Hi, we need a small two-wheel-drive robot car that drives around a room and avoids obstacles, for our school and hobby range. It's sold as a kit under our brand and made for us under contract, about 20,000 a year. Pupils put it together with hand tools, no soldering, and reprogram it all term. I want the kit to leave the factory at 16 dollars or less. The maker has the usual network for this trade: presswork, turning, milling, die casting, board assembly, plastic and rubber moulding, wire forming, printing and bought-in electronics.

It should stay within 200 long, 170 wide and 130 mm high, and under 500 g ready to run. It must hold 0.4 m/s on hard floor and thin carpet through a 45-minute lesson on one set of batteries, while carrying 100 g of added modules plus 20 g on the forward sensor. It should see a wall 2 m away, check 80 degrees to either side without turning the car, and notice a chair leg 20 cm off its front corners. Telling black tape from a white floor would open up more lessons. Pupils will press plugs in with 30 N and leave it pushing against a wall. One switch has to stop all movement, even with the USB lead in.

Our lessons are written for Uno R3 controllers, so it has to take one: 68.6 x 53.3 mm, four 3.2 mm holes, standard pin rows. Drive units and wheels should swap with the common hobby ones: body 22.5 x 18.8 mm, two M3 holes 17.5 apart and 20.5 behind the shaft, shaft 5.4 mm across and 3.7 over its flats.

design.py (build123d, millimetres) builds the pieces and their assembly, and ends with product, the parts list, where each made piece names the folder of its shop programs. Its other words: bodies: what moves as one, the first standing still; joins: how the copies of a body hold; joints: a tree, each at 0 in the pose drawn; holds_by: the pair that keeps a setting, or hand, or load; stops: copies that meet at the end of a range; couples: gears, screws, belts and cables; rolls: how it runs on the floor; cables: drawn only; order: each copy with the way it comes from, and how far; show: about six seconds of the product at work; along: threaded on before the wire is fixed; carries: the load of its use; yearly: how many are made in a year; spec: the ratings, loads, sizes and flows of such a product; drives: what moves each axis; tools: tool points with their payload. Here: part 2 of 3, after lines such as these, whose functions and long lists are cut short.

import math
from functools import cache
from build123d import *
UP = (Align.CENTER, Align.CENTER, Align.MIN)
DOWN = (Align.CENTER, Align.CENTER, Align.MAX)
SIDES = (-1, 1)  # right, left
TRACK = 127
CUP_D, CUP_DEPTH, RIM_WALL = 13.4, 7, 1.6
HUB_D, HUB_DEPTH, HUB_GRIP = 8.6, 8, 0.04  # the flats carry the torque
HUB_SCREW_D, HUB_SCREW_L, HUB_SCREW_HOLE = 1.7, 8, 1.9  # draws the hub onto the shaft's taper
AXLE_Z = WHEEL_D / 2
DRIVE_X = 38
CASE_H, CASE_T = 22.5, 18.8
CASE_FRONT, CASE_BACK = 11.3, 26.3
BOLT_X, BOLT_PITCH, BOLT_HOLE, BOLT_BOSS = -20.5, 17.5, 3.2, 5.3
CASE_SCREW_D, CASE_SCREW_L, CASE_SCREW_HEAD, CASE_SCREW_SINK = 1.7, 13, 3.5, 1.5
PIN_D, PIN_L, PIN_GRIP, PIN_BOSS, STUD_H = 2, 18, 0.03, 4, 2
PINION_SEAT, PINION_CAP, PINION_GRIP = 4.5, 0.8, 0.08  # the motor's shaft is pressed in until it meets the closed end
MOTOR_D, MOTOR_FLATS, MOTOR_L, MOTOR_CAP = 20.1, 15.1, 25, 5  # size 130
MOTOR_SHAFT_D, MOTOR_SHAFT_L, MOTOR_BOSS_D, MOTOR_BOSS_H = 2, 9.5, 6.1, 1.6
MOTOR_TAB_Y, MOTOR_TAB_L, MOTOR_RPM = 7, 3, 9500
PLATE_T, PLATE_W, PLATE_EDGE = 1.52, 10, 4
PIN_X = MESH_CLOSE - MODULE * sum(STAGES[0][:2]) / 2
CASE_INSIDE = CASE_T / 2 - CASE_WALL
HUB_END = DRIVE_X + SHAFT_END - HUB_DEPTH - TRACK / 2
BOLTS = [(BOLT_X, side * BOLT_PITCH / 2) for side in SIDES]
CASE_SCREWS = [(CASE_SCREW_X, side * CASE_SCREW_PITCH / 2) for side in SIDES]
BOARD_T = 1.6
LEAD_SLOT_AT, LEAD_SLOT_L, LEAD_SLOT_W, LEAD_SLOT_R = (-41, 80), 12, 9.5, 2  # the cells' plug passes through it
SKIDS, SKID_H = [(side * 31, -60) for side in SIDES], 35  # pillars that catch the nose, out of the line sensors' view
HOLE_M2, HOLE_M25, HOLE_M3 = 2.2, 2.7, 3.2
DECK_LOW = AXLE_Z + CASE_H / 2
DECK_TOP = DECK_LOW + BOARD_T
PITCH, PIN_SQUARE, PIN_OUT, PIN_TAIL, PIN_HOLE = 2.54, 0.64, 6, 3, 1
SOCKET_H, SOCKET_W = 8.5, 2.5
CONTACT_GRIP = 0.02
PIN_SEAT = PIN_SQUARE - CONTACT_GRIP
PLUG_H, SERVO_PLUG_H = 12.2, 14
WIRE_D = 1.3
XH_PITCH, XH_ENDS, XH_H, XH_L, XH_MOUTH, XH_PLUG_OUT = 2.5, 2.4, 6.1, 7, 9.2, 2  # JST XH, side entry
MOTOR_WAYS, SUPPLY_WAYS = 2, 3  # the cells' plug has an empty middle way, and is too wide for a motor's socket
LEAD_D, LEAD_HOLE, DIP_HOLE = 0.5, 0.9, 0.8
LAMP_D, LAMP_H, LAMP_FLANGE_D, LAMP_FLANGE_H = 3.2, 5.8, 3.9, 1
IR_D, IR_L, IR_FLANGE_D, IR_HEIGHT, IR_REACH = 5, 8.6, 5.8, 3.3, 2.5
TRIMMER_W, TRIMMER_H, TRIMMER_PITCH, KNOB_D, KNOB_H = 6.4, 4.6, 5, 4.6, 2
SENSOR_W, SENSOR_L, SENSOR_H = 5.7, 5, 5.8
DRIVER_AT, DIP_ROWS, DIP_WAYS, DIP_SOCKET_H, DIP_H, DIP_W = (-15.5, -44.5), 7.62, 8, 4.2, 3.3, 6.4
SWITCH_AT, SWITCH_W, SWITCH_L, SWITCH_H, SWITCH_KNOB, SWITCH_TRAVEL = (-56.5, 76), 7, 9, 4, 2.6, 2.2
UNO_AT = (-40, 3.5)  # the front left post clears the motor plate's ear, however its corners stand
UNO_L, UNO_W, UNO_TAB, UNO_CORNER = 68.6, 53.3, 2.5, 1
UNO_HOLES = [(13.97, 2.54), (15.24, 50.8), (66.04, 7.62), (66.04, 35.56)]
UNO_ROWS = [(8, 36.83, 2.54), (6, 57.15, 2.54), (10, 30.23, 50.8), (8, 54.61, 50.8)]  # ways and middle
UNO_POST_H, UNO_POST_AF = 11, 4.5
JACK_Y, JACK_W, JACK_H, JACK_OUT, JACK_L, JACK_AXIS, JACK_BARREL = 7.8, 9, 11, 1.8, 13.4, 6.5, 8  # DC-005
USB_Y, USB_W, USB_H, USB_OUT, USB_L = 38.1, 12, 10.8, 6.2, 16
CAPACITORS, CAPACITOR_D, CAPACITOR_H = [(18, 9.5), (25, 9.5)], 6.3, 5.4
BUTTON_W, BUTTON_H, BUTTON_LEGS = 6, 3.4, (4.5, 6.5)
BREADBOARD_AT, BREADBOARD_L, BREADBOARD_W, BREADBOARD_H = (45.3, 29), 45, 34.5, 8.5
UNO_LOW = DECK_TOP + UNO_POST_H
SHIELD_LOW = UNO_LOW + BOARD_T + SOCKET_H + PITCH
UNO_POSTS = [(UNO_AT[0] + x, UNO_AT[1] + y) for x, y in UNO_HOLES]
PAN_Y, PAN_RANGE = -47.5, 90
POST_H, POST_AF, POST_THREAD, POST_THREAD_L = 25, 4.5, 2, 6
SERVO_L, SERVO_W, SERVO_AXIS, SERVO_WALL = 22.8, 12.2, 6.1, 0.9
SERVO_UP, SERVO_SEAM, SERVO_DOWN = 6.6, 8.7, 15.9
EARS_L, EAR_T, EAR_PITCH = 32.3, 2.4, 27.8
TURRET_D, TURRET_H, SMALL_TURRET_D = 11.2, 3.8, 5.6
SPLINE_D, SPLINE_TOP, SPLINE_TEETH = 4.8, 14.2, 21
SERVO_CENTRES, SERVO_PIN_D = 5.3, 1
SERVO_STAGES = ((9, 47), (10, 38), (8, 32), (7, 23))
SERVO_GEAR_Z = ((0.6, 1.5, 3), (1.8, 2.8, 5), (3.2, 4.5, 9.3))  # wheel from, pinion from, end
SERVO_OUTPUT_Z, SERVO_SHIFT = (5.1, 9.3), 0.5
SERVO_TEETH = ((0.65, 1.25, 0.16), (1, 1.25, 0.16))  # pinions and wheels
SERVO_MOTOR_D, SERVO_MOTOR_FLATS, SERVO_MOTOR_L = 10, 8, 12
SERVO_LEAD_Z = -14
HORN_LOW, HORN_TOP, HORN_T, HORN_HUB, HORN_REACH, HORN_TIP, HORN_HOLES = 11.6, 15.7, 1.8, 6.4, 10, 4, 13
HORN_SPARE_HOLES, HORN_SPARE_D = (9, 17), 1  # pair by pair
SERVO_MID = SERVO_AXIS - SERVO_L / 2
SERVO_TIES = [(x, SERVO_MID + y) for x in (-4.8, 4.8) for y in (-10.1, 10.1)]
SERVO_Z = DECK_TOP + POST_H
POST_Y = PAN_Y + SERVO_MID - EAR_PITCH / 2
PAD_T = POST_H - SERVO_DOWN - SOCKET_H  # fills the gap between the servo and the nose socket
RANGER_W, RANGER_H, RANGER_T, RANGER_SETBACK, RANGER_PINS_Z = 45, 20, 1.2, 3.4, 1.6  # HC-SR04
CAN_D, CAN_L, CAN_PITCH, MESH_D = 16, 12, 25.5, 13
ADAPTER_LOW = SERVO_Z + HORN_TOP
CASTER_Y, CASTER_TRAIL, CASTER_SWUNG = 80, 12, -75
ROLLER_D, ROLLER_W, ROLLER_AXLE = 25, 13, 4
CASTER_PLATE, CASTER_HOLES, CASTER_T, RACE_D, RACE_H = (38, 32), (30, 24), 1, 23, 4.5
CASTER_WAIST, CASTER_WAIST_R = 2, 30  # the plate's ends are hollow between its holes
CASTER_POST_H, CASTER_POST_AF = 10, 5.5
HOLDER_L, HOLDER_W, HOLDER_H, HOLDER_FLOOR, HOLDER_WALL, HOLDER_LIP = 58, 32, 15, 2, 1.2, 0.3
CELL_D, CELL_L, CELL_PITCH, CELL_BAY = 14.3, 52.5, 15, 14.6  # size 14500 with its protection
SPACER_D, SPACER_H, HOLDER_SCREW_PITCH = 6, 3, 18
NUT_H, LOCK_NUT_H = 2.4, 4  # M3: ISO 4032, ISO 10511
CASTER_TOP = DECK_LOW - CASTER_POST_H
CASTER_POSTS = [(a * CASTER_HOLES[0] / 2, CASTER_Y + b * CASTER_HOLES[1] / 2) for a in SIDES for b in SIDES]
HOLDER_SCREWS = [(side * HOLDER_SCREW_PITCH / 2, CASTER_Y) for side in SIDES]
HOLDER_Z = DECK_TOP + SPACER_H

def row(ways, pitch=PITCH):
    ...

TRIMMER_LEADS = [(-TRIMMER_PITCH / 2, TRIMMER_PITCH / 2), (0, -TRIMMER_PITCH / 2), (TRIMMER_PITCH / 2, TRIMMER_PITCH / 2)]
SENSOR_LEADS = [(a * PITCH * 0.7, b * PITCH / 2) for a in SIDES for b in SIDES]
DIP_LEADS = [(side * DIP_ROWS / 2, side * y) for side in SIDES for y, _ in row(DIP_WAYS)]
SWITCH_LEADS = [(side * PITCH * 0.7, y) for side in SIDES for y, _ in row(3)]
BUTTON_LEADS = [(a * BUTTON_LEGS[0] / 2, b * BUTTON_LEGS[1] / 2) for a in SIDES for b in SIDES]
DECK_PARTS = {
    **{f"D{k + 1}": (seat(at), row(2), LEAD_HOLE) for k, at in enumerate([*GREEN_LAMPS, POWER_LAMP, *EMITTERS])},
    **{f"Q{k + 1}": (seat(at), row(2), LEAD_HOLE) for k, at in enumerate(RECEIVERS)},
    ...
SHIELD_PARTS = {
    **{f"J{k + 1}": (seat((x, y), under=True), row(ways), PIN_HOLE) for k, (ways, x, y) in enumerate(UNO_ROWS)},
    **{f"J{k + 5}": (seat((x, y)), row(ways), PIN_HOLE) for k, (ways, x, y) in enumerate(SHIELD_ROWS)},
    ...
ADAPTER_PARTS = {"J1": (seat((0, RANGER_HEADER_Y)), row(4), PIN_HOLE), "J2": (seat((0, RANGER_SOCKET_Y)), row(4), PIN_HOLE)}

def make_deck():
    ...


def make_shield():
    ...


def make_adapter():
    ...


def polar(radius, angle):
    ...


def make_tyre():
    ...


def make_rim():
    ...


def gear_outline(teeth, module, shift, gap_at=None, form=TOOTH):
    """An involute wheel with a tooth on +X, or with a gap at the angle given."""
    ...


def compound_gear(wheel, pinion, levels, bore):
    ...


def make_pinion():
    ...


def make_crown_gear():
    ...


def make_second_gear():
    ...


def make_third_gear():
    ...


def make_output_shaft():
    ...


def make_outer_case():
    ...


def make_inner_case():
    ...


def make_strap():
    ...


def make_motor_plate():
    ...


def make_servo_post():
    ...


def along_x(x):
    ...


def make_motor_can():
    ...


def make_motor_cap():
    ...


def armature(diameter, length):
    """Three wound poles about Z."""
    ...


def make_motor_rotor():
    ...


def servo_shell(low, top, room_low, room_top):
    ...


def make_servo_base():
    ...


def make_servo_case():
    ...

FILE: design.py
def make_servo_cap():
    shell, top = servo_shell(0, SERVO_UP, 0, SERVO_UP - SERVO_WALL), SERVO_UP + TURRET_H
    with BuildPart() as cap:
        add(shell)
        with BuildSketch():  # slotted ears
            with Locations((0, SERVO_MID)):
                RectangleRounded(SERVO_W, EARS_L, 0.6)
                Rectangle(SERVO_W, SERVO_L - SERVO_WALL, mode=Mode.SUBTRACT)
                with GridLocations(0, EAR_PITCH, 1, 2):
                    Circle(HOLE_M2 / 2, mode=Mode.SUBTRACT)
                with GridLocations(0, EARS_L, 1, 2):
                    Rectangle(1.1, EARS_L - EAR_PITCH, mode=Mode.SUBTRACT)
        extrude(amount=EAR_T)
        for wall, low, mode in ((0, SERVO_UP, Mode.ADD), (SERVO_WALL, SERVO_UP - SERVO_WALL, Mode.SUBTRACT)):
            with BuildSketch(Plane.XY.offset(low)):
                Circle(TURRET_D / 2 - wall)
                with Locations((0, -SERVO_CENTRES)):
                    Circle(SMALL_TURRET_D / 2 - wall)
            extrude(amount=TURRET_H, mode=mode)
        with Locations((0, -SERVO_CENTRES, top)):
            Cylinder(1.1, 0.6, align=UP)
            Cylinder(SERVO_PIN_D / 2, SERVO_WALL, align=DOWN, mode=Mode.SUBTRACT)
        Cylinder(SPLINE_D / 2 + 0.05, top, align=UP, mode=Mode.SUBTRACT)  # the output's bearing
    return cap.part


def make_servo_screw():
    with BuildPart() as screw:
        Cylinder(0.5, SERVO_DOWN + EAR_T - 0.5, align=UP)
        Cylinder(0.85, 0.7, align=UP)
    return screw.part


def make_servo_pin():
    with BuildPart() as pin:
        with Locations((0, 0, -SERVO_WALL)):
            Cylinder(SERVO_PIN_D / 2, SERVO_WALL + SERVO_UP + TURRET_H, align=UP)
    return pin.part


def make_servo_motor():
    with BuildPart() as motor:
        with BuildSketch(Plane.XY.offset(-SERVO_WALL)):
            Circle(SERVO_MOTOR_D / 2)
            Rectangle(SERVO_MOTOR_D, SERVO_MOTOR_FLATS, mode=Mode.INTERSECT)
        extrude(amount=-SERVO_MOTOR_L)
        with Locations((0, 0, -SERVO_WALL - SERVO_MOTOR_L / 2)):
            Cylinder(SERVO_MOTOR_FLATS / 2 - 0.6, SERVO_MOTOR_L - 2, mode=Mode.SUBTRACT)
        Cylinder(SERVO_PIN_D / 2 + 0.03, SERVO_MOTOR_L + 0.5, align=DOWN, mode=Mode.SUBTRACT)
    return motor.part


def servo_teeth(stage, wheel, gap_at=None):
    pair = SERVO_STAGES[stage]
    return gear_outline(pair[wheel], 2 * SERVO_CENTRES / sum(pair), -SERVO_SHIFT if wheel else SERVO_SHIFT, gap_at, SERVO_TEETH[wheel])


def make_servo_rotor():
    poles = armature(SERVO_MOTOR_FLATS - 1.7, SERVO_MOTOR_L / 2 + 1)
    with BuildPart() as rotor:
        extrude(servo_teeth(0, 0).moved(Pos(0, 0, 0.2)), 1.7, dir=(0, 0, 1))
        with Locations((0, 0, 0.2)):
            Cylinder(SERVO_PIN_D / 2, SERVO_MOTOR_L + 0.6, align=DOWN)
        with Locations((0, 0, -SERVO_WALL - SERVO_MOTOR_L / 2)):
            add(poles)
    return rotor.part


def make_servo_gear(k):
    """Compound gear k of three, with +X toward the output axis; the first and the third turn on the pin."""
    wheel, pinion = servo_teeth(k, 1, 180 if k < 2 else 0), servo_teeth(k + 1, 0)
    return compound_gear(wheel, pinion, SERVO_GEAR_Z[k], SERVO_PIN_D + 0.1)


def spline_section(size=0):
    with BuildSketch() as spline:
        Polygon(*[polar(SPLINE_D / 2 + size - 0.25 * (k % 2), k * math.pi / SPLINE_TEETH) for k in range(2 * SPLINE_TEETH)], align=None)
    return spline.sketch


def make_servo_output():
    low, top = SERVO_OUTPUT_Z
    spline = spline_section()
    with BuildPart() as output:
        extrude(servo_teeth(3, 1, -90).moved(Pos(0, 0, low)), top - low, dir=(0, 0, 1))
        with Locations((0, 0, top)):
            Cylinder(SPLINE_D / 2, HORN_LOW - top, align=UP)
        extrude(spline.moved(Pos(0, 0, HORN_LOW)), SPLINE_TOP - HORN_LOW, dir=(0, 0, 1))
        with Locations((0, 0, low)):
            Cylinder(SERVO_PIN_D / 2, low + 4, align=DOWN)  # the potentiometer's spindle
        with Locations((0, 0, SPLINE_TOP)):
            Hole(POST_THREAD / 2, 5)
    return output.part


def make_servo_potentiometer():
    with BuildPart() as pot:
        with Locations((0, 0, -SERVO_WALL)):
            Cylinder(4.6, 4.5, align=DOWN)
            Cylinder(SERVO_PIN_D / 2 + 0.03, 3.2, align=DOWN, mode=Mode.SUBTRACT)
            with Locations(*[(x, -3, 0) for x, _ in row(3, 2)]):
                Box(0.6, 0.3, SERVO_MOTOR_L, align=DOWN)  # legs, down to the board
    return pot.part


def make_servo_board():
    with BuildPart() as board:
        with Locations((0, SERVO_MID - 1, -SERVO_WALL - SERVO_MOTOR_L)):
            Box(7, SERVO_L - 6, 0.8, align=DOWN)
            with Locations((0, 5.8, 0)):
                Box(4, 4, 1.4, align=UP)  # control chip
    return board.part


def make_servo_pad():
    with BuildPart() as pad:
        Box(4 * PITCH, SOCKET_W, PAD_T, align=UP)
    return pad.part


def make_horn():
    spline = spline_section(0.02)
    with BuildPart() as horn:
        with BuildSketch(Plane.XY.offset(HORN_TOP)):
            Circle(HORN_HUB / 2)
            SlotOverall(2 * HORN_REACH, HORN_TIP)
            with Locations(*row(2, HORN_HOLES)):
                Circle(0.4 * CASE_SCREW_D, mode=Mode.SUBTRACT)
            with Locations(*[at for pitch in HORN_SPARE_HOLES for at in row(2, pitch)]):
                Circle(HORN_SPARE_D / 2, mode=Mode.SUBTRACT)
        extrude(amount=-HORN_T)
        with Locations((0, 0, HORN_LOW)):
            Cylinder(HORN_HUB / 2, HORN_TOP - HORN_LOW, align=UP)
        extrude(spline.moved(Pos(0, 0, HORN_LOW)), SPLINE_TOP - HORN_LOW, dir=(0, 0, 1), mode=Mode.SUBTRACT)
        with Locations((0, 0, HORN_TOP)):
            Hole(HOLE_M2 / 2)
    return horn.part


# Bought: rangefinder, from the middle of its socket's top


RANGER_FRONT = -RANGER_SETBACK - RANGER_T


def along_y(x, y, z):
    """+Z points to the nose."""
    return Location((x, y, z), (90, 0, 0))


def make_ranger_board():
    with BuildPart() as board:
        with BuildSketch(Plane.XZ.offset(RANGER_SETBACK)):
            with Locations((0, RANGER_H / 2)):
                Rectangle(RANGER_W, RANGER_H)
                with GridLocations(RANGER_W - 3, RANGER_H - 3, 2, 2):
                    Circle(0.9, mode=Mode.SUBTRACT)
            with Locations(*[(x, RANGER_PINS_Z) for x, _ in row(4)]):
                Circle(PIN_HOLE / 2, mode=Mode.SUBTRACT)
        extrude(amount=RANGER_T)
    return board.part


def make_ranger_can():
    with BuildPart() as can:
        Cylinder(CAN_D / 2, CAN_L, align=UP)
        fillet(can.edges().group_by(Axis.Z)[-1], 0.6)
        with Locations((0, 0, CAN_L)):
            Hole(MESH_D / 2, CAN_L - 3)
        with Locations((0, 0, 3)):
            Cylinder(4.5, 2.5, align=UP)  # piezo disc
        with Locations((0, 0, 5.5)):
            Cone(1, 3.5, 2, align=UP)
    return can.part


def make_ranger_mesh():
    with BuildPart() as mesh:
        with BuildSketch(Plane.XY.offset(CAN_L - 0.8)):
            Circle(MESH_D / 2)
            with Locations(*[(x, y) for x, _ in row(12, 1) for y, _ in row(12, 1) if math.hypot(x, y) < MESH_D / 2 - 0.7]):
                Rectangle(0.45, 0.45, mode=Mode.SUBTRACT)
        extrude(amount=0.3)
    return mesh.part


def make_ranger_metal():
    with BuildPart() as metal:
        with BuildSketch(Plane.XZ.offset(-RANGER_FRONT)):
            with Locations((0, RANGER_H - 2.8)):
                SlotOverall(10.4, 4)
        extrude(amount=3.3)  # crystal
        fillet(metal.edges().group_by(Axis.Y)[0], 0.5)
        with BuildSketch(Plane.XZ.offset(-RANGER_FRONT)):
            with Locations((0, RANGER_H - 2.8)):
                SlotOverall(11.2, 4.8)
        extrude(amount=0.5)  # its welded flange
        for x, _ in row(4):  # angled pins
            with Locations((x, PIN_SQUARE / 2, RANGER_PINS_Z)):
                Box(PIN_SQUARE, 1.6 - RANGER_FRONT, PIN_SQUARE, align=(Align.CENTER, Align.MAX, Align.CENTER))
            with Locations((x, 0, RANGER_PINS_Z)):
                Box(PIN_SQUARE, PIN_SQUARE, RANGER_PINS_Z + PIN_OUT, align=DOWN)
            with Locations(along_y(x, RANGER_FRONT, RANGER_PINS_Z)):
                Cone(0.9, 0.5, 0.7, align=UP)
    return metal.part


def make_ranger_chips():
    behind = (Align.CENTER, Align.MIN, Align.CENTER)
    with BuildPart() as chips:
        with Locations((0, -RANGER_SETBACK, RANGER_PINS_Z)):
            Box(4 * PITCH, PITCH, 2 * RANGER_PINS_Z, align=behind)  # the header's bar, which stops on the socket
            with Locations(*row(4)):
                Box(PIN_SQUARE, PITCH, PIN_SQUARE, align=behind, mode=Mode.SUBTRACT)
        with Locations(*[(x, -RANGER_SETBACK, 0.55 * RANGER_H) for x, _ in row(3, 15)]):
            Box(4, 1.5, 9, align=behind)  # amplifier, timer and driver
    return chips.part


# Bought: controller


def make_controller_board():
    with BuildPart() as board:
        with BuildSketch() as outline:
            Polygon((0, 0), (UNO_L - UNO_TAB, 0), (UNO_L - UNO_TAB, 2.5), (UNO_L, 5), (UNO_L, 38), (UNO_L - UNO_TAB, 40.5), (UNO_L - UNO_TAB, UNO_W), (0, UNO_W), align=None)
            fillet(outline.vertices().group_by(Axis.X)[0], UNO_CORNER)
            with Locations(*UNO_HOLES):
                Circle(HOLE_M3 / 2, mode=Mode.SUBTRACT)
        extrude(amount=BOARD_T)
    return board.part


def make_controller_sockets():
    flush = (Align.MIN, Align.CENTER, Align.MIN)
    with BuildPart() as sockets:
        for ways, x, y in UNO_ROWS:
            with Locations((x, y, 0)):
                Box(ways * PITCH - 0.5, SOCKET_W, SOCKET_H, align=UP)
                with Locations(*[(a, b, SOCKET_H) for a, b in row(ways)]):
                    Box(PIN_SEAT, PIN_SEAT, PIN_OUT + 0.5, align=DOWN, mode=Mode.SUBTRACT)
        with Locations((-JACK_OUT, JACK_Y, 0)):  # barrel socket 5.5 x 2.1
            Box(3.5, JACK_W, JACK_H, align=flush)
            Box(JACK_L, JACK_W - 0.6, JACK_AXIS, align=flush)
        with Locations(Location((-JACK_OUT, JACK_Y, JACK_AXIS), (0, 90, 0))):
            Cylinder(JACK_BARREL / 2, JACK_L, align=UP)
            Cylinder(3.1, 9, align=UP, mode=Mode.SUBTRACT)
            Cylinder(1, 9, align=UP)
        with Locations((46, 16.5, 0)):
            Box(35.5, 9.5, 7, align=UP)  # processor in its socket
        with Locations((7.5, 18, 0), (20, 34, 0)):
            Box(5.5, 6, 1.6, align=UP)  # regulator and USB bridge
        with Locations(*CAPACITORS):
            Box(CAPACITOR_D + 0.3, CAPACITOR_D + 0.3, 1, align=UP)  # the capacitors' feet
    return sockets.part


def make_controller_metal():
    with BuildPart() as metal:
        with Locations((-USB_OUT, USB_Y, 0)):  # USB B socket
            Box(USB_L, USB_W, USB_H, align=(Align.MIN, Align.CENTER, Align.MIN))
        with BuildSketch(Plane.YZ.offset(-USB_OUT)):
            with Locations((USB_Y, USB_H / 2)):
                Rectangle(8.5, 7.8)
                Rectangle(5.6, 3.2, mode=Mode.SUBTRACT)
        extrude(amount=9, mode=Mode.SUBTRACT)
        with Locations(*[(x, y, 1) for x, y in CAPACITORS]):  # supply capacitors, crimped above their feet
            Cylinder(CAPACITOR_D / 2, CAPACITOR_H - 1, align=UP)
            with Locations((0, 0, 1)):
                Torus(CAPACITOR_D / 2 + 0.1, 0.4, mode=Mode.SUBTRACT)
        with BuildSketch():
            with Locations((18.5, 26)):
                SlotOverall(11, 4.5)  # crystal
        extrude(amount=3.5)
        with Locations((9, JACK_Y - JACK_W / 2 + 0.1, 0)):
            Box(2.4, 0.4, 4.4, align=UP)  # the barrel socket's side contact
        with Locations(*[(x + a, y, -BOARD_T) for ways, x, y in UNO_ROWS for a, _ in row(ways)], (4, JACK_Y, -BOARD_T), (9, 3.3, -BOARD_T)):
            Cone(0.25, 0.8, PIN_TAIL - BOARD_T, align=DOWN)  # soldered tails
    return metal.part


def make_breadboard():
    with BuildPart() as board:
        with BuildSketch():
            RectangleRounded(BREADBOARD_L, BREADBOARD_W, 1.5)
        extrude(amount=BREADBOARD_H)
        with BuildSketch(Plane.XY.offset(BREADBOARD_H)):
            Rectangle(16 * PITCH, PITCH)
            with GridLocations(0, 7 * PITCH, 1, 2), GridLocations(PITCH, PITCH, 17, 5):
                Rectangle(1, 1)
        extrude(amount=-2, mode=Mode.SUBTRACT)
    return board.part


# Bought: parts that are soldered in, standing on z = 0


def tails(leads, size=LEAD_D, rise=0):
    with BuildPart() as pins:
        with Locations(*[(x, y, rise) for x, y in leads]):
            Box(size, size, BOARD_T + rise, align=DOWN)
        with Locations(*[(x, y, -BOARD_T) for x, y in leads]):
            Cone(0.3 * size, 0.75 * size, PIN_TAIL - BOARD_T, align=DOWN)  # the solder's cone is drawn no wider than the hole
    return pins.part


def make_header_pins(ways):
    return tails(row(ways), PIN_SQUARE, PITCH + PIN_OUT)


def make_header_bar(ways):
    with BuildPart() as bar:
        with BuildSketch():
            Rectangle(ways * PITCH, PITCH)
            with Locations(*[(x, side * PITCH / 2) for x, _ in row(ways + 1) for side in SIDES]):
                Rectangle(0.5, 0.5, rotation=45, mode=Mode.SUBTRACT)
            with Locations(*row(ways)):
                Rectangle(PIN_SEAT, PIN_SEAT, mode=Mode.SUBTRACT)
        extrude(amount=PITCH)
    return bar.part


def make_socket(ways):
    legs = tails(row(ways))
    with BuildPart() as socket:
        Box(ways * PITCH, SOCKET_W, SOCKET_H, align=UP)
        with Locations(*[(x, y, SOCKET_H) for x, y in row(ways)]):
            Box(PIN_SEAT, PIN_SEAT, PIN_OUT + 0.5, align=DOWN, mode=Mode.SUBTRACT)
            Box(1.3, 1.3, 0.4, align=DOWN, mode=Mode.SUBTRACT)
        add(legs)
    return socket.part


def make_plug(ways, height=PLUG_H):
    """Jumper housings side by side, each with its window and latch."""
    with BuildPart() as plug:
        with BuildSketch():
            Rectangle(ways * PITCH, SOCKET_W)
            with Locations(*[(x, side * SOCKET_W / 2) for x, _ in row(ways - 1) for side in SIDES]):
                Rectangle(0.35, 0.35, rotation=45, mode=Mode.SUBTRACT)
        extrude(amount=height)
        with Locations(*row(ways)):
            Box(PIN_SEAT, PIN_SEAT, PIN_OUT + 0.5, align=UP, mode=Mode.SUBTRACT)
        with Locations(*[(x, -SOCKET_W / 2, 4) for x, _ in row(ways)]):
            Box(1.5, 1.2, 2, align=UP, mode=Mode.SUBTRACT)
            Box(1.5, 0.4, 5.5, align=UP, mode=Mode.SUBTRACT)
        with Locations(*[(x, y, height) for x, y in row(ways)]):
            Box(1.7, 1.7, 1.5, align=DOWN, mode=Mode.SUBTRACT)
    return plug.part


def make_plug_contacts(ways):
    with BuildPart() as contacts:
        with Locations(*[(x, 0.4 - SOCKET_W / 2, 4) for x, _ in row(ways)]):
            Box(0.9, 0.4, 2, align=UP)  # what the windows show of the crimped contacts
    return contacts.part


def lamp_body(d, height, flange):
    with BuildPart() as lamp:
        Cylinder(d / 2, height - d / 2, align=UP)
        with Locations((0, 0, height - d / 2)):
            Sphere(d / 2, arc_size1=0, align=UP)
        Cylinder(flange / 2, LAMP_FLANGE_H, align=UP)
    return lamp.part


def make_lamp():
    body, legs = lamp_body(LAMP_D, LAMP_H, LAMP_FLANGE_D), tails(row(2))
    with BuildPart() as lamp:
        add([body, legs])
    return lamp.part


def make_infrared_diode():
    """Lies level on bent leads and looks ahead."""
    body, legs = lamp_body(IR_D, IR_L, IR_FLANGE_D), tails(row(2), rise=IR_HEIGHT + LEAD_D / 2)
    with BuildPart() as diode:
        with Locations(along_y(0, -IR_REACH, IR_HEIGHT)):
            add(body)
        add(legs)
        with Locations(*[(x, -IR_REACH / 2, IR_HEIGHT) for x, _ in row(2)]):
            Box(LEAD_D, IR_REACH, LEAD_D)
        with Locations(*row(2)):
            Cone(0.8, 0.4, 0.6, align=UP)  # solder
    return diode.part


def make_trimmer_body():
    with BuildPart() as body:
        with Locations((0, 0, 0.8)):
            Box(TRIMMER_W - 0.6, TRIMMER_W - 0.6, TRIMMER_H - 1.1, align=UP)
    return body.part


def make_trimmer_frame():
    legs = tails(TRIMMER_LEADS, PIN_SQUARE, 0.8)
    with BuildPart() as frame:
        with Locations((0, 0, TRIMMER_H)):
            Box(TRIMMER_W, TRIMMER_W, 0.3, align=DOWN)
            with PolarLocations(TRIMMER_W / 2 - 0.15, 4):
                Box(0.3, 2.4, TRIMMER_H, align=DOWN)  # folded down over the body
        with Locations((0, 0, 2.4)):
            Box(1, 2 * TRIMMER_W, 1.4, mode=Mode.SUBTRACT)
        add(legs)
    return frame.part


def make_trimmer_knob():
    with BuildPart() as knob:
        with Locations((0, 0, TRIMMER_H)):
            Cylinder(KNOB_D / 2, KNOB_H, align=UP)
        fillet(knob.edges().group_by(Axis.Z)[-1], 0.4)
        with Locations((0, 0, TRIMMER_H + KNOB_H)), PolarLocations(0, 2, angular_range=180):
            Box(3, 0.7, 1, align=DOWN, mode=Mode.SUBTRACT)
    return knob.part


def make_line_sensor():
    legs = tails(SENSOR_LEADS)
    with BuildPart() as sensor:
        Box(SENSOR_W, SENSOR_L, SENSOR_H, align=UP)
        fillet(sensor.edges().filter_by(Axis.Z), 0.6)
        with Locations(*[(x, y, SENSOR_H) for x, y in row(2, SENSOR_W / 2 - 0.2)]):
            Hole(1.1, 0.6)  # emitter and receiver
        add(legs)
    return sensor.part


def make_driver_socket():
    legs = tails(DIP_LEADS)
    with BuildPart() as socket:
        Box(DIP_ROWS + PITCH, DIP_WAYS * PITCH, DIP_SOCKET_H, align=UP)
        with Locations((0, 0, DIP_SOCKET_H)):
            Box(DIP_ROWS - PITCH, DIP_WAYS * PITCH - 3, 1.5, align=DOWN, mode=Mode.SUBTRACT)
        add(legs)
    return socket.part


def make_driver_body():
    with BuildPart() as body:
        with Locations((0, 0, DIP_SOCKET_H + 0.4)):
            Box(DIP_W, DIP_WAYS * PITCH - 1, DIP_H, align=UP)
        chamfer(body.edges().group_by(Axis.Z)[-1], 0.3)
        with Locations((0, DIP_WAYS * PITCH / 2 - 0.5, DIP_SOCKET_H + 0.4 + DIP_H)):
            Hole(1, 0.8)  # marks pin 1
    return body.part


def make_driver_legs():
    with BuildPart() as legs:
        with Locations(*[(x, y, DIP_SOCKET_H) for x, y in DIP_LEADS]):
            Box(0.3, 1.4, 2.3, align=UP)
        with Locations(*[(math.copysign((DIP_ROWS + DIP_W) / 4, x), y, DIP_SOCKET_H + 2.3) for x, y in DIP_LEADS]):
            Box((DIP_ROWS - DIP_W) / 2, 1.4, 0.3, align=DOWN)
    return legs.part


def make_switch_body():
    legs = tails(SWITCH_LEADS, PIN_SQUARE)
    with BuildPart() as body:
        Box(SWITCH_W, SWITCH_L, SWITCH_H, align=UP)
        with Locations((0, 0, SWITCH_H)):
            Box(SWITCH_KNOB + 0.2, SWITCH_KNOB + SWITCH_TRAVEL, 1, align=DOWN, mode=Mode.SUBTRACT)
        with Locations((0, 0, SWITCH_H - 0.6)):
            Box(SWITCH_W - 1.8, SWITCH_L - 1, 2.1, align=DOWN, mode=Mode.SUBTRACT)
        add(legs)
    return body.part


def make_switch_slider():
    with BuildPart() as slider:
        with Locations((0, -SWITCH_TRAVEL / 2, SWITCH_H - 2.65)):
            Box(SWITCH_W - 2, SWITCH_L - 1.2 - SWITCH_TRAVEL, 2, align=UP)
            Box(SWITCH_KNOB, SWITCH_KNOB, SWITCH_H + 2.65, align=UP)
    return slider.part


def make_button_body():
    legs = tails(BUTTON_LEADS, PIN_SQUARE, 1.5)
    with BuildPart() as body:
        Box(BUTTON_W, BUTTON_W, BUTTON_H, align=UP)
        with Locations((0, 0, BUTTON_H)), GridLocations(BUTTON_W - 1.8, BUTTON_W - 1.8, 2, 2):
            Cylinder(0.5, 0.3, align=UP)  # staked studs hold the cover
        add(legs)
    return body.part


def make_button_plunger():
    with BuildPart() as plunger:
        with Locations((0, 0, BUTTON_H)):
            Cylinder(1.7, 1.5, align=UP)
    return plunger.part


def make_lead_socket(ways):
    """Its mouth faces -y."""
    leads, width = row(ways, XH_PITCH), ways * XH_PITCH + XH_ENDS
    legs = tails(leads, PIN_SQUARE, XH_H / 2)
    ahead = (Align.CENTER, Align.MIN, Align.CENTER)
    with BuildPart() as socket:
        with Locations((0, -XH_MOUTH, XH_H / 2)):
            Box(width, XH_L, XH_H, align=ahead)
            Box(width - 1.6, XH_L - 1.5, XH_H - 1.8, align=ahead, mode=Mode.SUBTRACT)
        with Locations((0, -XH_MOUTH, XH_H)):
            Box(1.6, 4, 2, align=ahead, mode=Mode.SUBTRACT)  # keyway
        with Locations(*[(x, XH_L - XH_MOUTH, XH_H / 2) for x, _ in leads]):
            Box(PIN_SQUARE, XH_MOUTH - XH_L + PIN_SQUARE / 2, PIN_SQUARE, align=ahead)
        add(legs)
    return socket.part


def make_lead_plug(ways):
    width = ways * XH_PITCH + XH_ENDS
    ahead = (Align.CENTER, Align.MIN, Align.CENTER)
    with BuildPart() as plug:
        with Locations((0, -XH_MOUTH - XH_PLUG_OUT, XH_H / 2)):
            Box(width - 1.6 + CONTACT_GRIP, XH_L - 1.5 + XH_PLUG_OUT, XH_H - 1.8, align=ahead)
            Box(width - 0.1, 0.8, XH_H - 1.8, align=ahead)  # flange
            with Locations((0, 0, XH_H / 2 - 0.9)):
                Box(1.4, XH_PLUG_OUT + 3.8, 1.4, align=ahead)  # key
            with Locations(*row(ways, XH_PITCH)):
                Box(1.7, 1.5, 1.7, align=ahead, mode=Mode.SUBTRACT)
    return plug.part


# Bought: caster, from the middle of its plate's top; the roller trails at +y

ROLLER_Z = ROLLER_D / 2 - CASTER_TOP


def make_caster_plate():
    with BuildPart() as plate:
        with BuildSketch():
            RectangleRounded(*CASTER_PLATE, 4)
            with GridLocations(*CASTER_HOLES, 2, 2):
                Circle(HOLE_M3 / 2 + 0.1, mode=Mode.SUBTRACT)
            with GridLocations(CASTER_PLATE[0] + 2 * (CASTER_WAIST_R - CASTER_WAIST), 0, 2, 1):
                Circle(CASTER_WAIST_R, mode=Mode.SUBTRACT)
        extrude(amount=-CASTER_T)
        with Locations((0, 0, -CASTER_T)):
            Cone(RACE_D / 2 - 2, RACE_D / 2 - 0.5, RACE_H / 2, align=DOWN)  # upper ball race
            Cylinder(2.5, RACE_H + CASTER_T + 0.2, align=DOWN)  # rivet
        with Locations((0, 0, -RACE_H - 2 * CASTER_T - 0.1)):
            Cone(3.2, 4.2, 1, align=DOWN)
    return plate.part


def make_caster_fork():
    crown, span = -CASTER_T - RACE_H, ROLLER_W + 1
    with BuildPart() as fork:
        with BuildSketch(Plane.YZ):
            with Locations((CASTER_TRAIL, ROLLER_Z)):
                Circle(ROLLER_AXLE)
            with Locations((0, crown - CASTER_T)):
                Rectangle(RACE_D - 5, 2 * CASTER_T)
            make_hull()
        extrude(amount=span / 2 + CASTER_T, both=True)
        with Locations((0, 0, crown - CASTER_T)):
            Box(span, 2 * ROLLER_D, 2 * ROLLER_D, align=DOWN, mode=Mode.SUBTRACT)
            Cylinder(RACE_D / 2, CASTER_T + RACE_H / 2 - 0.1, align=UP)  # lower ball race
            Torus(span / 2 - 1.2, 0.6)  # pressed bead round the rivet
        Cylinder(2.6, 2 * RACE_H, align=DOWN, mode=Mode.SUBTRACT)
        with Locations(Location((0, CASTER_TRAIL, ROLLER_Z), (0, 90, 0))):
            Cylinder(ROLLER_AXLE / 2, span + 2 * CASTER_T)  # riveted axle
        for side in SIDES:
            with Locations(Location((side * (span / 2 + CASTER_T), CASTER_TRAIL, ROLLER_Z), (0, 90 * side, 0))):
                Cone(0.75 * ROLLER_AXLE, ROLLER_AXLE / 2, 1, align=UP)
                Cylinder(ROLLER_AXLE / 4, 1, align=UP, mode=Mode.SUBTRACT)
    return fork.part


def make_caster_roller():
    with BuildPart() as roller:
        with Locations(Location((0, CASTER_TRAIL, ROLLER_Z), (0, 90, 0))):
            Cylinder(ROLLER_D / 2, ROLLER_W)
            fillet(roller.edges().filter_by(GeomType.CIRCLE), 2)
            Cylinder(ROLLER_AXLE, ROLLER_W + 0.7)
            Cylinder(ROLLER_AXLE / 2 + 0.1, 2 * ROLLER_W, mode=Mode.SUBTRACT)
    return roller.part


# Bought: cells and their holder

CELL_Z = HOLDER_FLOOR + CELL_BAY / 2


def make_holder_tray():
    with BuildPart() as tray:
        with BuildSketch():
            RectangleRounded(HOLDER_L, HOLDER_W, 1)
        extrude(amount=HOLDER_H)
        with BuildSketch(Plane.YZ):
            with Locations(*[(y, CELL_Z) for y, _ in row(2, CELL_PITCH)]):
                Rectangle(CELL_BAY, CELL_BAY / 2, align=(Align.CENTER, Align.MAX))
                Circle(CELL_BAY / 2)
                Rectangle(CELL_D - 2 * HOLDER_LIP, HOLDER_H, align=(Align.CENTER, Align.MIN))  # the cell snaps in past these lips
        extrude(amount=HOLDER_L / 2 - HOLDER_WALL, both=True, mode=Mode.SUBTRACT)
        with Locations(*[(x, y, HOLDER_FLOOR) for x, y in row(2, HOLDER_SCREW_PITCH)]):
            CounterSinkHole(HOLE_M3 / 2, 3.4, counter_sink_angle=90)
        with Locations((0, 0, CELL_Z - 1)):
            Box(HOLDER_L / 2, 2 * HOLDER_W, HOLDER_H, align=UP, mode=Mode.SUBTRACT)  # room for fingers
    return tray.part


def make_holder_contacts():
    end = HOLDER_L / 2 - HOLDER_WALL
    with BuildPart() as contacts:
        for side in SIDES:
            with Locations(Location((0, side * CELL_PITCH / 2, CELL_Z), (0, 90 * side, 0))):
                with Locations((0, 0, end)):
                    Cylinder(3, 1, align=DOWN)  # plus
                with Locations((0, 0, -end)):
                    Cone(4.5, 3, 2 * end - 1 - CELL_L + 0.3, align=UP)  # conical spring
                    Cone(3.9, 2.4, 2 * end - 1 - CELL_L + 0.3, align=UP, mode=Mode.SUBTRACT)
    return contacts.part


def make_spacer():
    with BuildPart() as spacer:
        Cylinder(SPACER_D / 2, SPACER_H, align=UP)
        Hole(HOLE_M3 / 2)
    return spacer.part


def make_cell():
    with BuildPart() as cell:
        Cylinder(CELL_D / 2, CELL_L - 1.2, align=UP)
        chamfer(cell.edges().filter_by(GeomType.CIRCLE), 0.4)
        Cylinder(2.5, CELL_L, align=UP)
    return cell.part


# Bought: fasteners


def make_pan_screw(d, length, head, high, point=0):
    with BuildPart() as screw:
        Cylinder(head / 2, high, align=UP)
        fillet(screw.edges().group_by(Axis.Z)[-1], 0.55 * high)
        Cylinder(d / 2, length - point, align=DOWN)
        if point:
            with Locations((0, 0, point - length)):
                Cone(0.1 * d, d / 2, point, align=DOWN)
        with Locations((0, 0, high)), PolarLocations(0, 2, angular_range=180):
            Box(0.55 * head, 0.2 * d, 0.55 * high, align=DOWN, mode=Mode.SUBTRACT)
    return screw.part


def make_button_screw(d, length, head, high, key, flat, edge):
    point = 0.35
    with BuildPart() as screw:  # ISO 7380
        with BuildSketch(Plane.XZ):
            with BuildLine():
                Polyline((flat / 2, high), (0, high), (0, -length), (d / 2 - point, -length), (d / 2, point - length), (d / 2, 0), (head / 2, 0), (head / 2, edge))
                RadiusArc((head / 2, edge), (flat / 2, high), -1.1 * d)
            make_face()
        revolve(axis=Axis.Z)
        with BuildSketch(Plane.XY.offset(high)):
            RegularPolygon(key / 2, 6, major_radius=False)
        extrude(amount=-1.1, mode=Mode.SUBTRACT)
    return screw.part


def make_countersunk_screw():
    with BuildPart() as screw:  # ISO 10642 M3 x 12
        Cone(1.5, 3.36, 1.86, align=DOWN)
        Cylinder(1.5, 12, align=DOWN)
        with BuildSketch():
            RegularPolygon(1, 6, major_radius=False)
        extrude(amount=-1.1, mode=Mode.SUBTRACT)
    return screw.part


def make_hexagon(thread, flats, height):
    """A nut or a standoff."""
    with BuildPart() as hexagon:
        Cylinder(0.59 * flats, height, align=UP)
        chamfer(hexagon.edges().filter_by(GeomType.CIRCLE), 0.08 * flats)
        with BuildSketch():
            RegularPolygon(flats / 2, 6, major_radius=False)
            Circle(thread / 2, mode=Mode.SUBTRACT)
        extrude(amount=height, mode=Mode.INTERSECT)
    return hexagon.part


def make_lock_nut():
    hexagon = make_hexagon(3, 5.5, NUT_H)
    with BuildPart() as nut:  # ISO 10511 M3
        Cylinder(2.6, LOCK_NUT_H, align=UP)
        chamfer(nut.edges().group_by(Axis.Z)[-1], 0.4)
        Cylinder(1.5, LOCK_NUT_H, align=UP, mode=Mode.SUBTRACT)
        add(hexagon)
    return nut.part


def make_gear_pin():
    with BuildPart() as pin:  # ISO 2338
        Cylinder(PIN_D / 2, PIN_L, align=UP)
        chamfer(pin.edges().filter_by(GeomType.CIRCLE), 0.2)
    return pin.part


# Places

DRIVES = [Plane((side * DRIVE_X, 0, AXLE_Z), x_dir=(0, -1, 0), z_dir=(side, 0, 0)).location for side in SIDES]
WHEELS = [drive * Pos(0, 0, TRACK / 2 - DRIVE_X) for drive in DRIVES]
DECK, UNO, SHIELD = Pos(0, 0, DECK_LOW), Pos(*UNO_AT, UNO_LOW), Pos(*UNO_AT, SHIELD_LOW)
SERVO, ADAPTER = Pos(0, PAN_Y, SERVO_Z), Pos(0, PAN_Y, ADAPTER_LOW)
RANGER = ADAPTER * ADAPTER_PARTS["J2"][0] * Pos(0, 0, SOCKET_H)
CASTER, HOLDER = Pos(0, CASTER_Y, CASTER_TOP), Pos(0, CASTER_Y, HOLDER_Z)
SWIVEL = CASTER * Rot(0, 0, CASTER_SWUNG)
FLIP, ON_BAR = Rot(180, 0, 0), Pos(0, 0, PITCH)


def on_deck(*references):
    return [DECK * DECK_PARTS[r][0] for r in references]


def on_shield(*references):
    return [SHIELD * SHIELD_PARTS[r][0] for r in references]


HEADERS = {  # by their ways
    2: on_deck("J6"),
    3: on_shield("J12"),
    4: on_deck("J8", "J9") + on_shield("J11") + [ADAPTER * ADAPTER_PARTS["J1"][0]],
    6: on_deck("J4", "J5") + on_shield("J9", "J10", "J2"),
    8: on_shield("J1", "J4"),
    10: on_shield("J3"),
}
PLUGS = {3: HEADERS[3], 4: HEADERS[4][2:], 6: HEADERS[6][:4]}
PLUG_FACES = {ways: [place * ON_BAR * Rot(0, 0, 180 * turned) for place, turned in zip(PLUGS[ways], turns)] for ways, turns in {3: [1], 4: [1, 1], 6: [1, 0, 1, 1]}.items()}
SOCKETS = {4: on_deck("J7") + [ADAPTER * ADAPTER_PARTS["J2"][0]], 6: on_shield("J6"), 8: on_shield("J5", "J8"), 10: on_shield("J7")}

if __name__ == "__main__":
    rim, tyre, outer_case, inner_case, strap, motor_plate = make_rim(), make_tyre(), make_outer_case(), make_inner_case(), make_strap(), make_motor_plate()
    pinion, crown_gear, second_gear, third_gear, output_shaft, gear_pin = make_pinion(), make_crown_gear(), make_second_gear(), make_third_gear(), make_output_shaft(), make_gear_pin()
    motor_can, motor_cap, motor_rotor = make_motor_can(), make_motor_cap(), make_motor_rotor()
    bars, pins = {n: make_header_bar(n) for n in HEADERS}, {n: make_header_pins(n) for n in HEADERS}
    sockets = {n: make_socket(n) for n in SOCKETS}
    plugs, contacts = {n: make_plug(n, SERVO_PLUG_H if n == 3 else PLUG_H) for n in PLUGS}, {n: make_plug_contacts(n) for n in PLUGS}
    lamp, diode, line_sensor = make_lamp(), make_infrared_diode(), make_line_sensor()
    trimmer_body, trimmer_frame, trimmer_knob = make_trimmer_body(), make_trimmer_frame(), make_trimmer_knob()

    button_body, button_plunger, lead_socket, lead_plug = make_button_body(), make_button_plunger(), make_lead_socket(MOTOR_WAYS), make_lead_plug(MOTOR_WAYS)
    ranger_can, ranger_mesh, servo_screw, cell, spacer = make_ranger_can(), make_ranger_mesh(), make_servo_screw(), make_cell(), make_spacer()
    screw_m2, screw_m25, screw_m3 = make_pan_screw(2, 6, 4, 1.6), make_button_screw(2.5, 6, 4.7, 1.4, 1.5, 1.9, 0.2), make_pan_screw(3, 6, 5.6, 2.4)
    case_screw, horn_screw = make_pan_screw(CASE_SCREW_D, CASE_SCREW_L, 3.2, 1.4, 1.36), make_pan_screw(CASE_SCREW_D, 5, 3.2, 1.4, 1.36)
    hub_screw = make_pan_screw(HUB_SCREW_D, HUB_SCREW_L, 3.2, 1.4, 1.36)
    motor_bolt, holder_screw, nut, lock_nut = make_button_screw(3, 30, 5.7, 1.65, 2, 2.3, 0.35), make_countersunk_screw(), make_hexagon(3, 5.5, NUT_H), make_lock_nut()
    uno_post, caster_post = make_hexagon(2.5, UNO_POST_AF, UNO_POST_H), make_hexagon(3, CASTER_POST_AF, CASTER_POST_H)
    skid_post = make_hexagon(3, CASTER_POST_AF, SKID_H)
    cans = [RANGER * along_y(x, RANGER_FRONT, RANGER_H / 2) for x, _ in row(2, CAN_PITCH)]
    assembly = Compound(children=[
        DECK * make_deck(),  # Deck-1
        *[wheel * rim for wheel in WHEELS],  # Rim
        *[wheel * tyre for wheel in WHEELS],  # Tyre
        *[wheel * Pos(0, 0, HUB_END + HUB_DEPTH + RIM_WALL) * hub_screw for wheel in WHEELS],  # Hub screw
        *[drive * outer_case for drive in DRIVES],  # Outer case
        *[drive * inner_case for drive in DRIVES],  # Inner case
        *[drive * strap for drive in DRIVES],  # Strap
        *[drive * output_shaft for drive in DRIVES],  # Output shaft
        *[drive * Pos(PIN_X, 0) * third_gear for drive in DRIVES],  # Third gear
        *[drive * second_gear for drive in DRIVES],  # Second gear
        *[drive * Pos(PIN_X, 0) * crown_gear for drive in DRIVES],  # Crown gear
        *[drive * along_x(MOTOR_SHAFT_L - CASE_BACK + PINION_CAP) * FLIP * pinion for drive in DRIVES],  # Pinion
        *[drive * Pos(PIN_X, 0, -CASE_INSIDE) * gear_pin for drive in DRIVES],  # Gear pin
        *[drive * Pos(-CASE_BACK, 0) * motor_can for drive in DRIVES],  # Motor can
        *[drive * Pos(-CASE_BACK, 0) * motor_cap for drive in DRIVES],  # Motor cap
        *[drive * Pos(-CASE_BACK, 0) * motor_rotor for drive in DRIVES],  # Motor rotor
        *[drive * Pos(x, y, CASE_T / 2 - CASE_SCREW_SINK) * case_screw for drive in DRIVES for x, y in CASE_SCREWS],  # Case screw
        *[Plane((side * DRIVE_X + x, -BOLT_X, AXLE_Z), x_dir=(0, 1, 0), z_dir=(1, 0, 0)).location * motor_plate for side in SIDES for x in (-CASE_T / 2 - PLATE_T, CASE_T / 2)],  # Motor plate
        *[drive * Pos(x, y, CASE_T / 2 + PLATE_T) * motor_bolt for drive in DRIVES for x, y in BOLTS],  # Motor bolt
        *[drive * Pos(x, y, -CASE_T / 2 - PLATE_T) * FLIP * nut for drive in DRIVES for x, y in BOLTS],  # Motor nut
        CASTER * make_caster_plate(),  # Caster plate-1
        SWIVEL * make_caster_fork(),  # Caster fork-1
        SWIVEL * make_caster_roller(),  # Caster roller-1
        *[Pos(x, y, CASTER_TOP) * caster_post for x, y in CASTER_POSTS],  # Caster post
        *[Pos(x, y, DECK_TOP) * screw_m3 for x, y in CASTER_POSTS],  # Caster screw
        *[Pos(x, y, CASTER_TOP - CASTER_T) * FLIP * screw_m3 for x, y in CASTER_POSTS],  # Caster screw
        *[Pos(x, y, DECK_LOW - SKID_H) * skid_post for x, y in SKIDS],  # Skid post
        *[Pos(x, y, DECK_TOP) * screw_m3 for x, y in SKIDS],  # Skid screw
        *[Pos(x, y, DECK_LOW - SKID_H) * FLIP * screw_m3 for x, y in SKIDS],  # Skid foot
        HOLDER * make_holder_tray(),  # Holder tray-1
        HOLDER * make_holder_contacts(),  # Holder contacts-1
        *[HOLDER * Location((side * (HOLDER_L / 2 - HOLDER_WALL - 1 - CELL_L), side * CELL_PITCH / 2, CELL_Z), (0, 90 * side, 0)) * cell for side in SIDES],  # Cell
        *[Pos(x, y, HOLDER_Z + HOLDER_FLOOR - 0.04) * holder_screw for x, y in HOLDER_SCREWS],  # Holder screw
        *[Pos(x, y, DECK_TOP) * spacer for x, y in HOLDER_SCREWS],  # Holder spacer
        *[Pos(x, y, DECK_LOW) * FLIP * lock_nut for x, y in HOLDER_SCREWS],  # Holder nut
        *[place * lamp for place in on_deck("D1", "D2", "D3", "D4")],  # Green lamp
        *[place * lamp for place in on_deck("D5") + on_shield("D1")],  # Red lamp
        *[place * lamp for place in on_shield("D2")],  # Blue lamp
        *[place * diode for place in on_deck("D6", "D7")],  # Infrared emitter
        *[place * diode for place in on_deck("Q1", "Q2")],  # Infrared receiver
        *[place * line_sensor for place in on_deck("U4", "U5")],  # Line sensor
        *[place * trimmer_body for place in on_deck("RV1", "RV2", "RV3", "RV4")],  # Trimmer body
        *[place * trimmer_frame for place in on_deck("RV1", "RV2", "RV3", "RV4")],  # Trimmer frame
        *[place * trimmer_knob for place in on_deck("RV1", "RV2", "RV3", "RV4")],  # Trimmer knob
        on_deck("U1")[0] * make_driver_socket(),  # Driver socket-1
        on_deck("U1")[0] * make_driver_body(),  # Driver chip-1
        on_deck("U1")[0] * make_driver_legs(),  # Driver legs-1
        on_deck("SW1")[0] * make_switch_body(),  # Power switch-1
        on_deck("SW1")[0] * make_switch_slider(),  # Switch slider-1
        on_deck("J1")[0] * make_lead_socket(SUPPLY_WAYS),  # Supply socket-1
        on_deck("J1")[0] * make_lead_plug(SUPPLY_WAYS),  # Supply plug-1
        *[place * lead_socket for place in on_deck("J2", "J3")],  # Lead socket
        *[place * lead_plug for place in on_deck("J2", "J3")],  # Lead plug
        *[place * bars[2] for place in HEADERS[2]],  # Header bar 2
        *[place * pins[2] for place in HEADERS[2]],  # Header pins 2
        *[place * bars[3] for place in HEADERS[3]],  # Header bar 3
        *[place * pins[3] for place in HEADERS[3]],  # Header pins 3
        *[place * bars[4] for place in HEADERS[4]],  # Header bar 4
        *[place * pins[4] for place in HEADERS[4]],  # Header pins 4
        *[place * bars[6] for place in HEADERS[6]],  # Header bar 6
        *[place * pins[6] for place in HEADERS[6]],  # Header pins 6
        *[place * bars[8] for place in HEADERS[8]],  # Header bar 8
        *[place * pins[8] for place in HEADERS[8]],  # Header pins 8
        *[place * bars[10] for place in HEADERS[10]],  # Header bar 10
        *[place * pins[10] for place in HEADERS[10]],  # Header pins 10
        *[place * sockets[4] for place in SOCKETS[4]],  # Socket 4
        *[place * sockets[6] for place in SOCKETS[6]],  # Socket 6
        *[place * sockets[8] for place in SOCKETS[8]],  # Socket 8
        *[place * sockets[10] for place in SOCKETS[10]],  # Socket 10
        *[place * plugs[3] for place in PLUG_FACES[3]],  # Plug 3
        *[place * contacts[3] for place in PLUG_FACES[3]],  # Plug contacts 3
        *[place * plugs[4] for place in PLUG_FACES[4]],  # Plug 4
        *[place * contacts[4] for place in PLUG_FACES[4]],  # Plug contacts 4
        *[place * plugs[6] for place in PLUG_FACES[6]],  # Plug 6
        *[place * contacts[6] for place in PLUG_FACES[6]],  # Plug contacts 6
        *[Pos(x, y, DECK_TOP) * uno_post for x, y in UNO_POSTS],  # Controller post
        *[Pos(x, y, DECK_LOW) * FLIP * screw_m25 for x, y in UNO_POSTS],  # Controller screw
        *[Pos(x, y, UNO_LOW + BOARD_T) * screw_m25 for x, y in UNO_POSTS],  # Controller screw
        UNO * make_controller_board(),  # Controller board-1
        UNO * Pos(0, 0, BOARD_T) * make_controller_sockets(),  # Controller sockets-1
        UNO * Pos(0, 0, BOARD_T) * make_controller_metal(),  # Controller metalwork-1
        SHIELD * make_shield(),  # Shield-1
        *[place * button_body for place in on_shield("SW1", "SW2")],  # Button body
        *[place * button_plunger for place in on_shield("SW1", "SW2")],  # Button plunger
        SHIELD * Pos(*BREADBOARD_AT, BOARD_T) * make_breadboard(),  # Breadboard-1
        Pos(0, POST_Y, DECK_TOP) * make_servo_post(),  # Servo post-1
        on_deck("J7")[0] * Pos(0, 0, SOCKET_H) * make_servo_pad(),  # Servo pad-1
        Pos(0, POST_Y, DECK_LOW) * FLIP * screw_m2,  # Post screw-1
        Pos(0, POST_Y, SERVO_Z + EAR_T) * screw_m2,  # Post screw-2
        SERVO * make_servo_base(),  # Servo base-1
        SERVO * make_servo_case(),  # Servo case-1
        SERVO * make_servo_cap(),  # Servo cap-1
        *[SERVO * Pos(x, y, -SERVO_DOWN) * servo_screw for x, y in SERVO_TIES],  # Servo tie
        SERVO * make_servo_board(),  # Servo board-1
        SERVO * make_servo_potentiometer(),  # Servo potentiometer-1
        SERVO * Pos(0, -SERVO_CENTRES) * make_servo_pin(),  # Servo pin-1
        SERVO * Pos(0, -2 * SERVO_CENTRES) * make_servo_motor(),  # Servo motor-1
        SERVO * Pos(0, -2 * SERVO_CENTRES) * Rot(0, 0, 90) * make_servo_rotor(),  # Servo rotor-1
        SERVO * Pos(0, -SERVO_CENTRES) * Rot(0, 0, 90) * make_servo_gear(0),  # Servo first gear-1
        SERVO * Rot(0, 0, 90) * make_servo_gear(1),  # Servo second gear-1
        SERVO * Pos(0, -SERVO_CENTRES) * Rot(0, 0, 90) * make_servo_gear(2),  # Servo third gear-1
        SERVO * make_servo_output(),  # Servo output-1
        SERVO * make_horn(),  # Horn-1
        ADAPTER * screw_m2,  # Horn screw-1
        ADAPTER * make_adapter(),  # Adapter-1
        *[ADAPTER * Pos(x, y, BOARD_T) * horn_screw for x, y in row(2, HORN_HOLES)],  # Adapter screw
        RANGER * make_ranger_board(),  # Rangefinder board-1
        RANGER * make_ranger_metal(),  # Rangefinder metalwork-1
        RANGER * make_ranger_chips(),  # Rangefinder chips-1
        *[place * ranger_can for place in cans],  # Transducer
        *[place * ranger_mesh for place in cans],  # Transducer mesh
    ])


# Wiring


def ribbon(colours, stations, d=WIRE_D):
    """Wires side by side through stations: (body, middle, step from wire to wire) and, at the ends, the heading."""
    wires = []
    for k, colour in enumerate(colours):
        points = [Vector(s[1]) + Vector(s[2]) * (k - (len(colours) - 1) / 2) for s in stations]
        through = []
        for i, station in enumerate(stations):
            heading = Vector(station[3]) if len(station) > 3 else (points[i] - points[i - 1]).normalized() + (points[i + 1] - points[i]).normalized()
            through.append([station[0], list(points[i]), list(heading.normalized())])
        wires.append({"d": d, "finish": f"{colour} plastic", "through": through})
    return wires


def plug_mouth(place, height=PLUG_H):
    return tuple((place * Pos(0, 0, PITCH + height - 1)).position)


def lead_mouth(reference):
    return tuple((on_deck(reference)[0] * Pos(0, 1 - XH_MOUTH - XH_PLUG_OUT, XH_H / 2)).position)


BROWN, RED, ORANGE, YELLOW, GREEN, BLUE, PURPLE, GREY, BLACK = "#7a4038", "#d8303c", "#f5702d", "#f5e030", "#0f9078", "#1c48c0", "#a03878", "#9498a4", "black"
RISING, FALLING = (0, 0, 1), (0, 0, -1)
FLAT_X, FLAT_Y, FLAT_Z = (WIRE_D, 0, 0), (0, WIRE_D, 0), (0, 0, WIRE_D)

driver_ribbon = ribbon([BLUE, GREEN, YELLOW, ORANGE, RED, BROWN], [
    ("frame", plug_mouth(PLUGS[6][0]), (PITCH, 0, 0), RISING),
    ("frame", (-16.3, -31.3, 64), (2.4, 0, 0)),
    ("frame", (-18.5, -25.5, 70), (1.8, 0, 0)),
    ("frame", (-20.5, -19.7, 64), FLAT_X, FALLING),
    ("frame", (-20.5, -19.5, 56), FLAT_X, FALLING),
    ("frame", (-19.5, -12, 49), FLAT_X, (0.1, 1, 0)),
    ("frame", (-18, 6, 49), FLAT_X, (0, 1, 0)),
    ("frame", (-18, 19, 50.2), FLAT_X, (0, 1, 0)),
    ("frame", (-30, 31, 50.2), FLAT_Y, (-1, 0, 0)),
    ("frame", (-39.5, 31, 50.2), FLAT_Y, (-1, 0, 0)),
    ("frame", (-49.5, 31, 60), FLAT_Y, RISING),
    ("frame", (-48.2, 28, 76), FLAT_Y),
    ("frame", (-44.5, 25, 87), (0, 1.4, 0.2)),
    ("frame", (-38, 23, 92), (0, 1.8, 0.3), (1, -0.1, 0)),
    ("frame", plug_mouth(PLUGS[6][3]), (0, PITCH, 0), FALLING),
])
sensor_ribbon = ribbon([GREY, PURPLE, BLUE, GREEN, YELLOW, ORANGE], [
    ("frame", plug_mouth(PLUGS[6][1]), (PITCH, 0, 0), RISING),
    ("frame", (30.5, -31.7, 64), (2.4, 0, 0)),
    ("frame", (27, -26, 70), (1.8, 0, 0)),
    ("frame", (23.5, -20, 64), FLAT_X),
    ("frame", (21, -16, 54.5), (1.1, 0.3, 0.6)),
    ("frame", (13, -5, 50.6), FLAT_Z),
    ("frame", (3, 12, 50.6), FLAT_Z),
    ("frame", (-7, 26, 51.4), (0.5, 0.8, 0.9)),
    ("frame", (-24, 31.5, 51.8), FLAT_Y, (-1, 0, 0)),
    ("frame", (-39.5, 31.5, 51.8), FLAT_Y, (-1, 0, 0)),
    ("frame", (-47.9, 31.5, 60), FLAT_Y, RISING),
    ("frame", (-46.7, 29, 75), (0, 1.4, 0)),
    ("frame", (-43.5, 25, 84.5), (0, 1.6, 0)),
    ("frame", (-39.2, 23, 89), (0, 2.1, 0), (1, -0.1, 0)),
    ("frame", plug_mouth(PLUGS[6][2]), (0, PITCH, 0), FALLING),
])
servo_lead = ribbon([BROWN, RED, ORANGE], [
    ("frame", (0, PAN_Y + SERVO_AXIS - 2, SERVO_Z + SERVO_LEAD_Z), (-WIRE_D, 0, 0), (0, 1, 0)),
    ("frame", (0, -40.5, SERVO_Z + SERVO_LEAD_Z), (-WIRE_D, 0, 0), (0, 1, 0)),
    ("frame", (-5.8, -31, 53), (-0.5, -0.4, -1.1)),
    ("frame", (-13, -24.5, 48.8), (0, 0, -WIRE_D)),
    ("frame", (-26, -22, 48.8), (0, 0, -WIRE_D)),
    ("frame", (-33, -10, 51.5), (0, 0, -WIRE_D)),
    ("frame", (-33, 8, 53), (0.9, 0, -0.9)),
    ("frame", (-32, 24, 53.4), FLAT_X, (0, 1, 0)),
    ("frame", (-39.5, 32, 53.4), FLAT_Y, (-1, 0, 0)),
    ("frame", (-46.2, 32, 60), FLAT_Y, RISING),
    ("frame", (-44.8, 33, 73), FLAT_Y),
    ("frame", (-40.5, 41, 85.5), (0, 1.5, -0.4)),
    ("frame", (-33.5, 49, 91.5), (0, 2, 0), (1, 0.6, 0)),
    ("frame", plug_mouth(PLUGS[3][0], SERVO_PLUG_H), (0, PITCH, 0), FALLING),
])
head_ribbon = ribbon([YELLOW, ORANGE, RED, BROWN], [
    ("frame", plug_mouth(PLUGS[4][0]), (0, PITCH, 0), RISING),
    ("frame", (-24.8, 19.8, 89), (0, 2, 0)),
    ("frame", (-18.2, 15.2, 94), (0.2, 1.4, 0)),
    ("frame", (-11.8, 7.8, 90), (0.3, 1.0, 0.7)),
    ("frame", (-4.5, 0, 82.5), (0.4, 0.5, 1.1)),
    ("frame", (3, -5, 77.5), (0.4, 0.3, 1.2)),
    ("frame", (5, -13, 78), (0.7, -0.2, 1.1)),
    ("frame", (-3.5, -21, 85), (1, 0, 0.8)),
    ("frame", (-10.5, -21, 92), (1, 0, 0.8)),
    ("frame", (-9, -13, 97), (0.8, 0.2, 1)),
    ("frame", (0, -6, 95), (0.6, 0, 1.1)),
    ("frame", (5.5, -8, 89.5), (0.5, 0, 1.2)),
    ("frame", (2.5, -18, 87), (0.4, -0.2, 1.2)),
    ("frame", (-8, -26, 91.5), (0.4, -0.9, 0.8)),
    ("head", (-11.5, -27, 100.5), (0, -1.3, 0.2)),
    ("head", (-9.5, -29, 107), (-0.9, -0.6, 0.7)),
    ("head", (-4.5, -35, 110.5), (-1.5, -0.2, 0.4)),
    ("head", plug_mouth(PLUGS[4][1]), (-PITCH, 0, 0), FALLING),
])
motor_leads = [wire for side, socket in zip(SIDES, ("J2", "J3")) for colour, way in ((RED, 1), (BLACK, -1)) for wire in ribbon([colour], [
    ("frame", (side * DRIVE_X, CASE_BACK + MOTOR_L + MOTOR_TAB_L, AXLE_Z + way * MOTOR_TAB_Y), FLAT_X, (0, 1, 0)),
    ("frame", (side * 32.5, 59.5 + way * -0.5, 35.5 + 4.5 * way), FLAT_X, (-side, 0.1, 0.3 * (way < 0))),
    ("frame", (side * (26 + way * 1.2), 64, 39.3 + 1.5 * way), FLAT_X),
    ("frame", tuple(Vector(lead_mouth(socket)) - Vector(0, way * XH_PITCH / 2)), FLAT_X, (side, 0, 0)),
], 1)]
supply_leads = ribbon([BLACK, RED], [  # red runs from the front cell's plus to pin 1 of J1
    ("frame", (-HOLDER_L / 2, CASTER_Y, HOLDER_Z + 4), (0, -CELL_PITCH, 0), (-1, 0, 0)),
    ("frame", (-37, 79.5, 51.5), (0, -8, 0)),
    ("frame", (*LEAD_SLOT_AT, DECK_TOP - BOARD_T / 2), (0, -2, 0), (-0.2, 0.2, -1)),
    ("frame", (-45, 86, 39), (1.6, 0, 0)),
    ("frame", (-43.5, 92, 40.5), (1.6, -2.6, 0)),
    ("frame", lead_mouth("J1"), (0, -2 * XH_PITCH, 0), (1, 0, 0)),
], 1.2)


# Product


def copies(name, *numbers):
    return [f"{name}-{k}" for k in numbers]


def span(name, count):
    return copies(name, *range(1, count + 1))


def made(folder, material, finish, **more):
    return {"folder": folder, "material": material, "finish": finish, **more}


def unit(name, parts):
    """The pieces of one bought unit: {piece: (material, finish, grams)}."""
    return {piece: {"bought": name, "material": material, "finish": finish, "grams": grams} for piece, (material, finish, grams) in parts.items()}


def tapped(d, pitch, start, end):
    return {"male": False, "d": d, "pitch": pitch, "from": [0, 0, start], "to": [0, 0, end]}


def put(names, way=None, travel=20):
    return {"put": names, "from": list(way), "travel": travel} if way else {"put": names}


def header(ways, *numbers):
    return copies(f"Header bar {ways}", *numbers) + copies(f"Header pins {ways}", *numbers)


def jumper(ways, *numbers):
    return copies(f"Plug {ways}", *numbers) + copies(f"Plug contacts {ways}", *numbers)


HANDS = {1: "right", 2: "left"}
ABOVE, BELOW = (0, 0, 1), (0, 0, -1)
YELLOW_ABS, BLUE_CASE = "#f5dc1e plastic", "translucent #1c30d0 plastic"
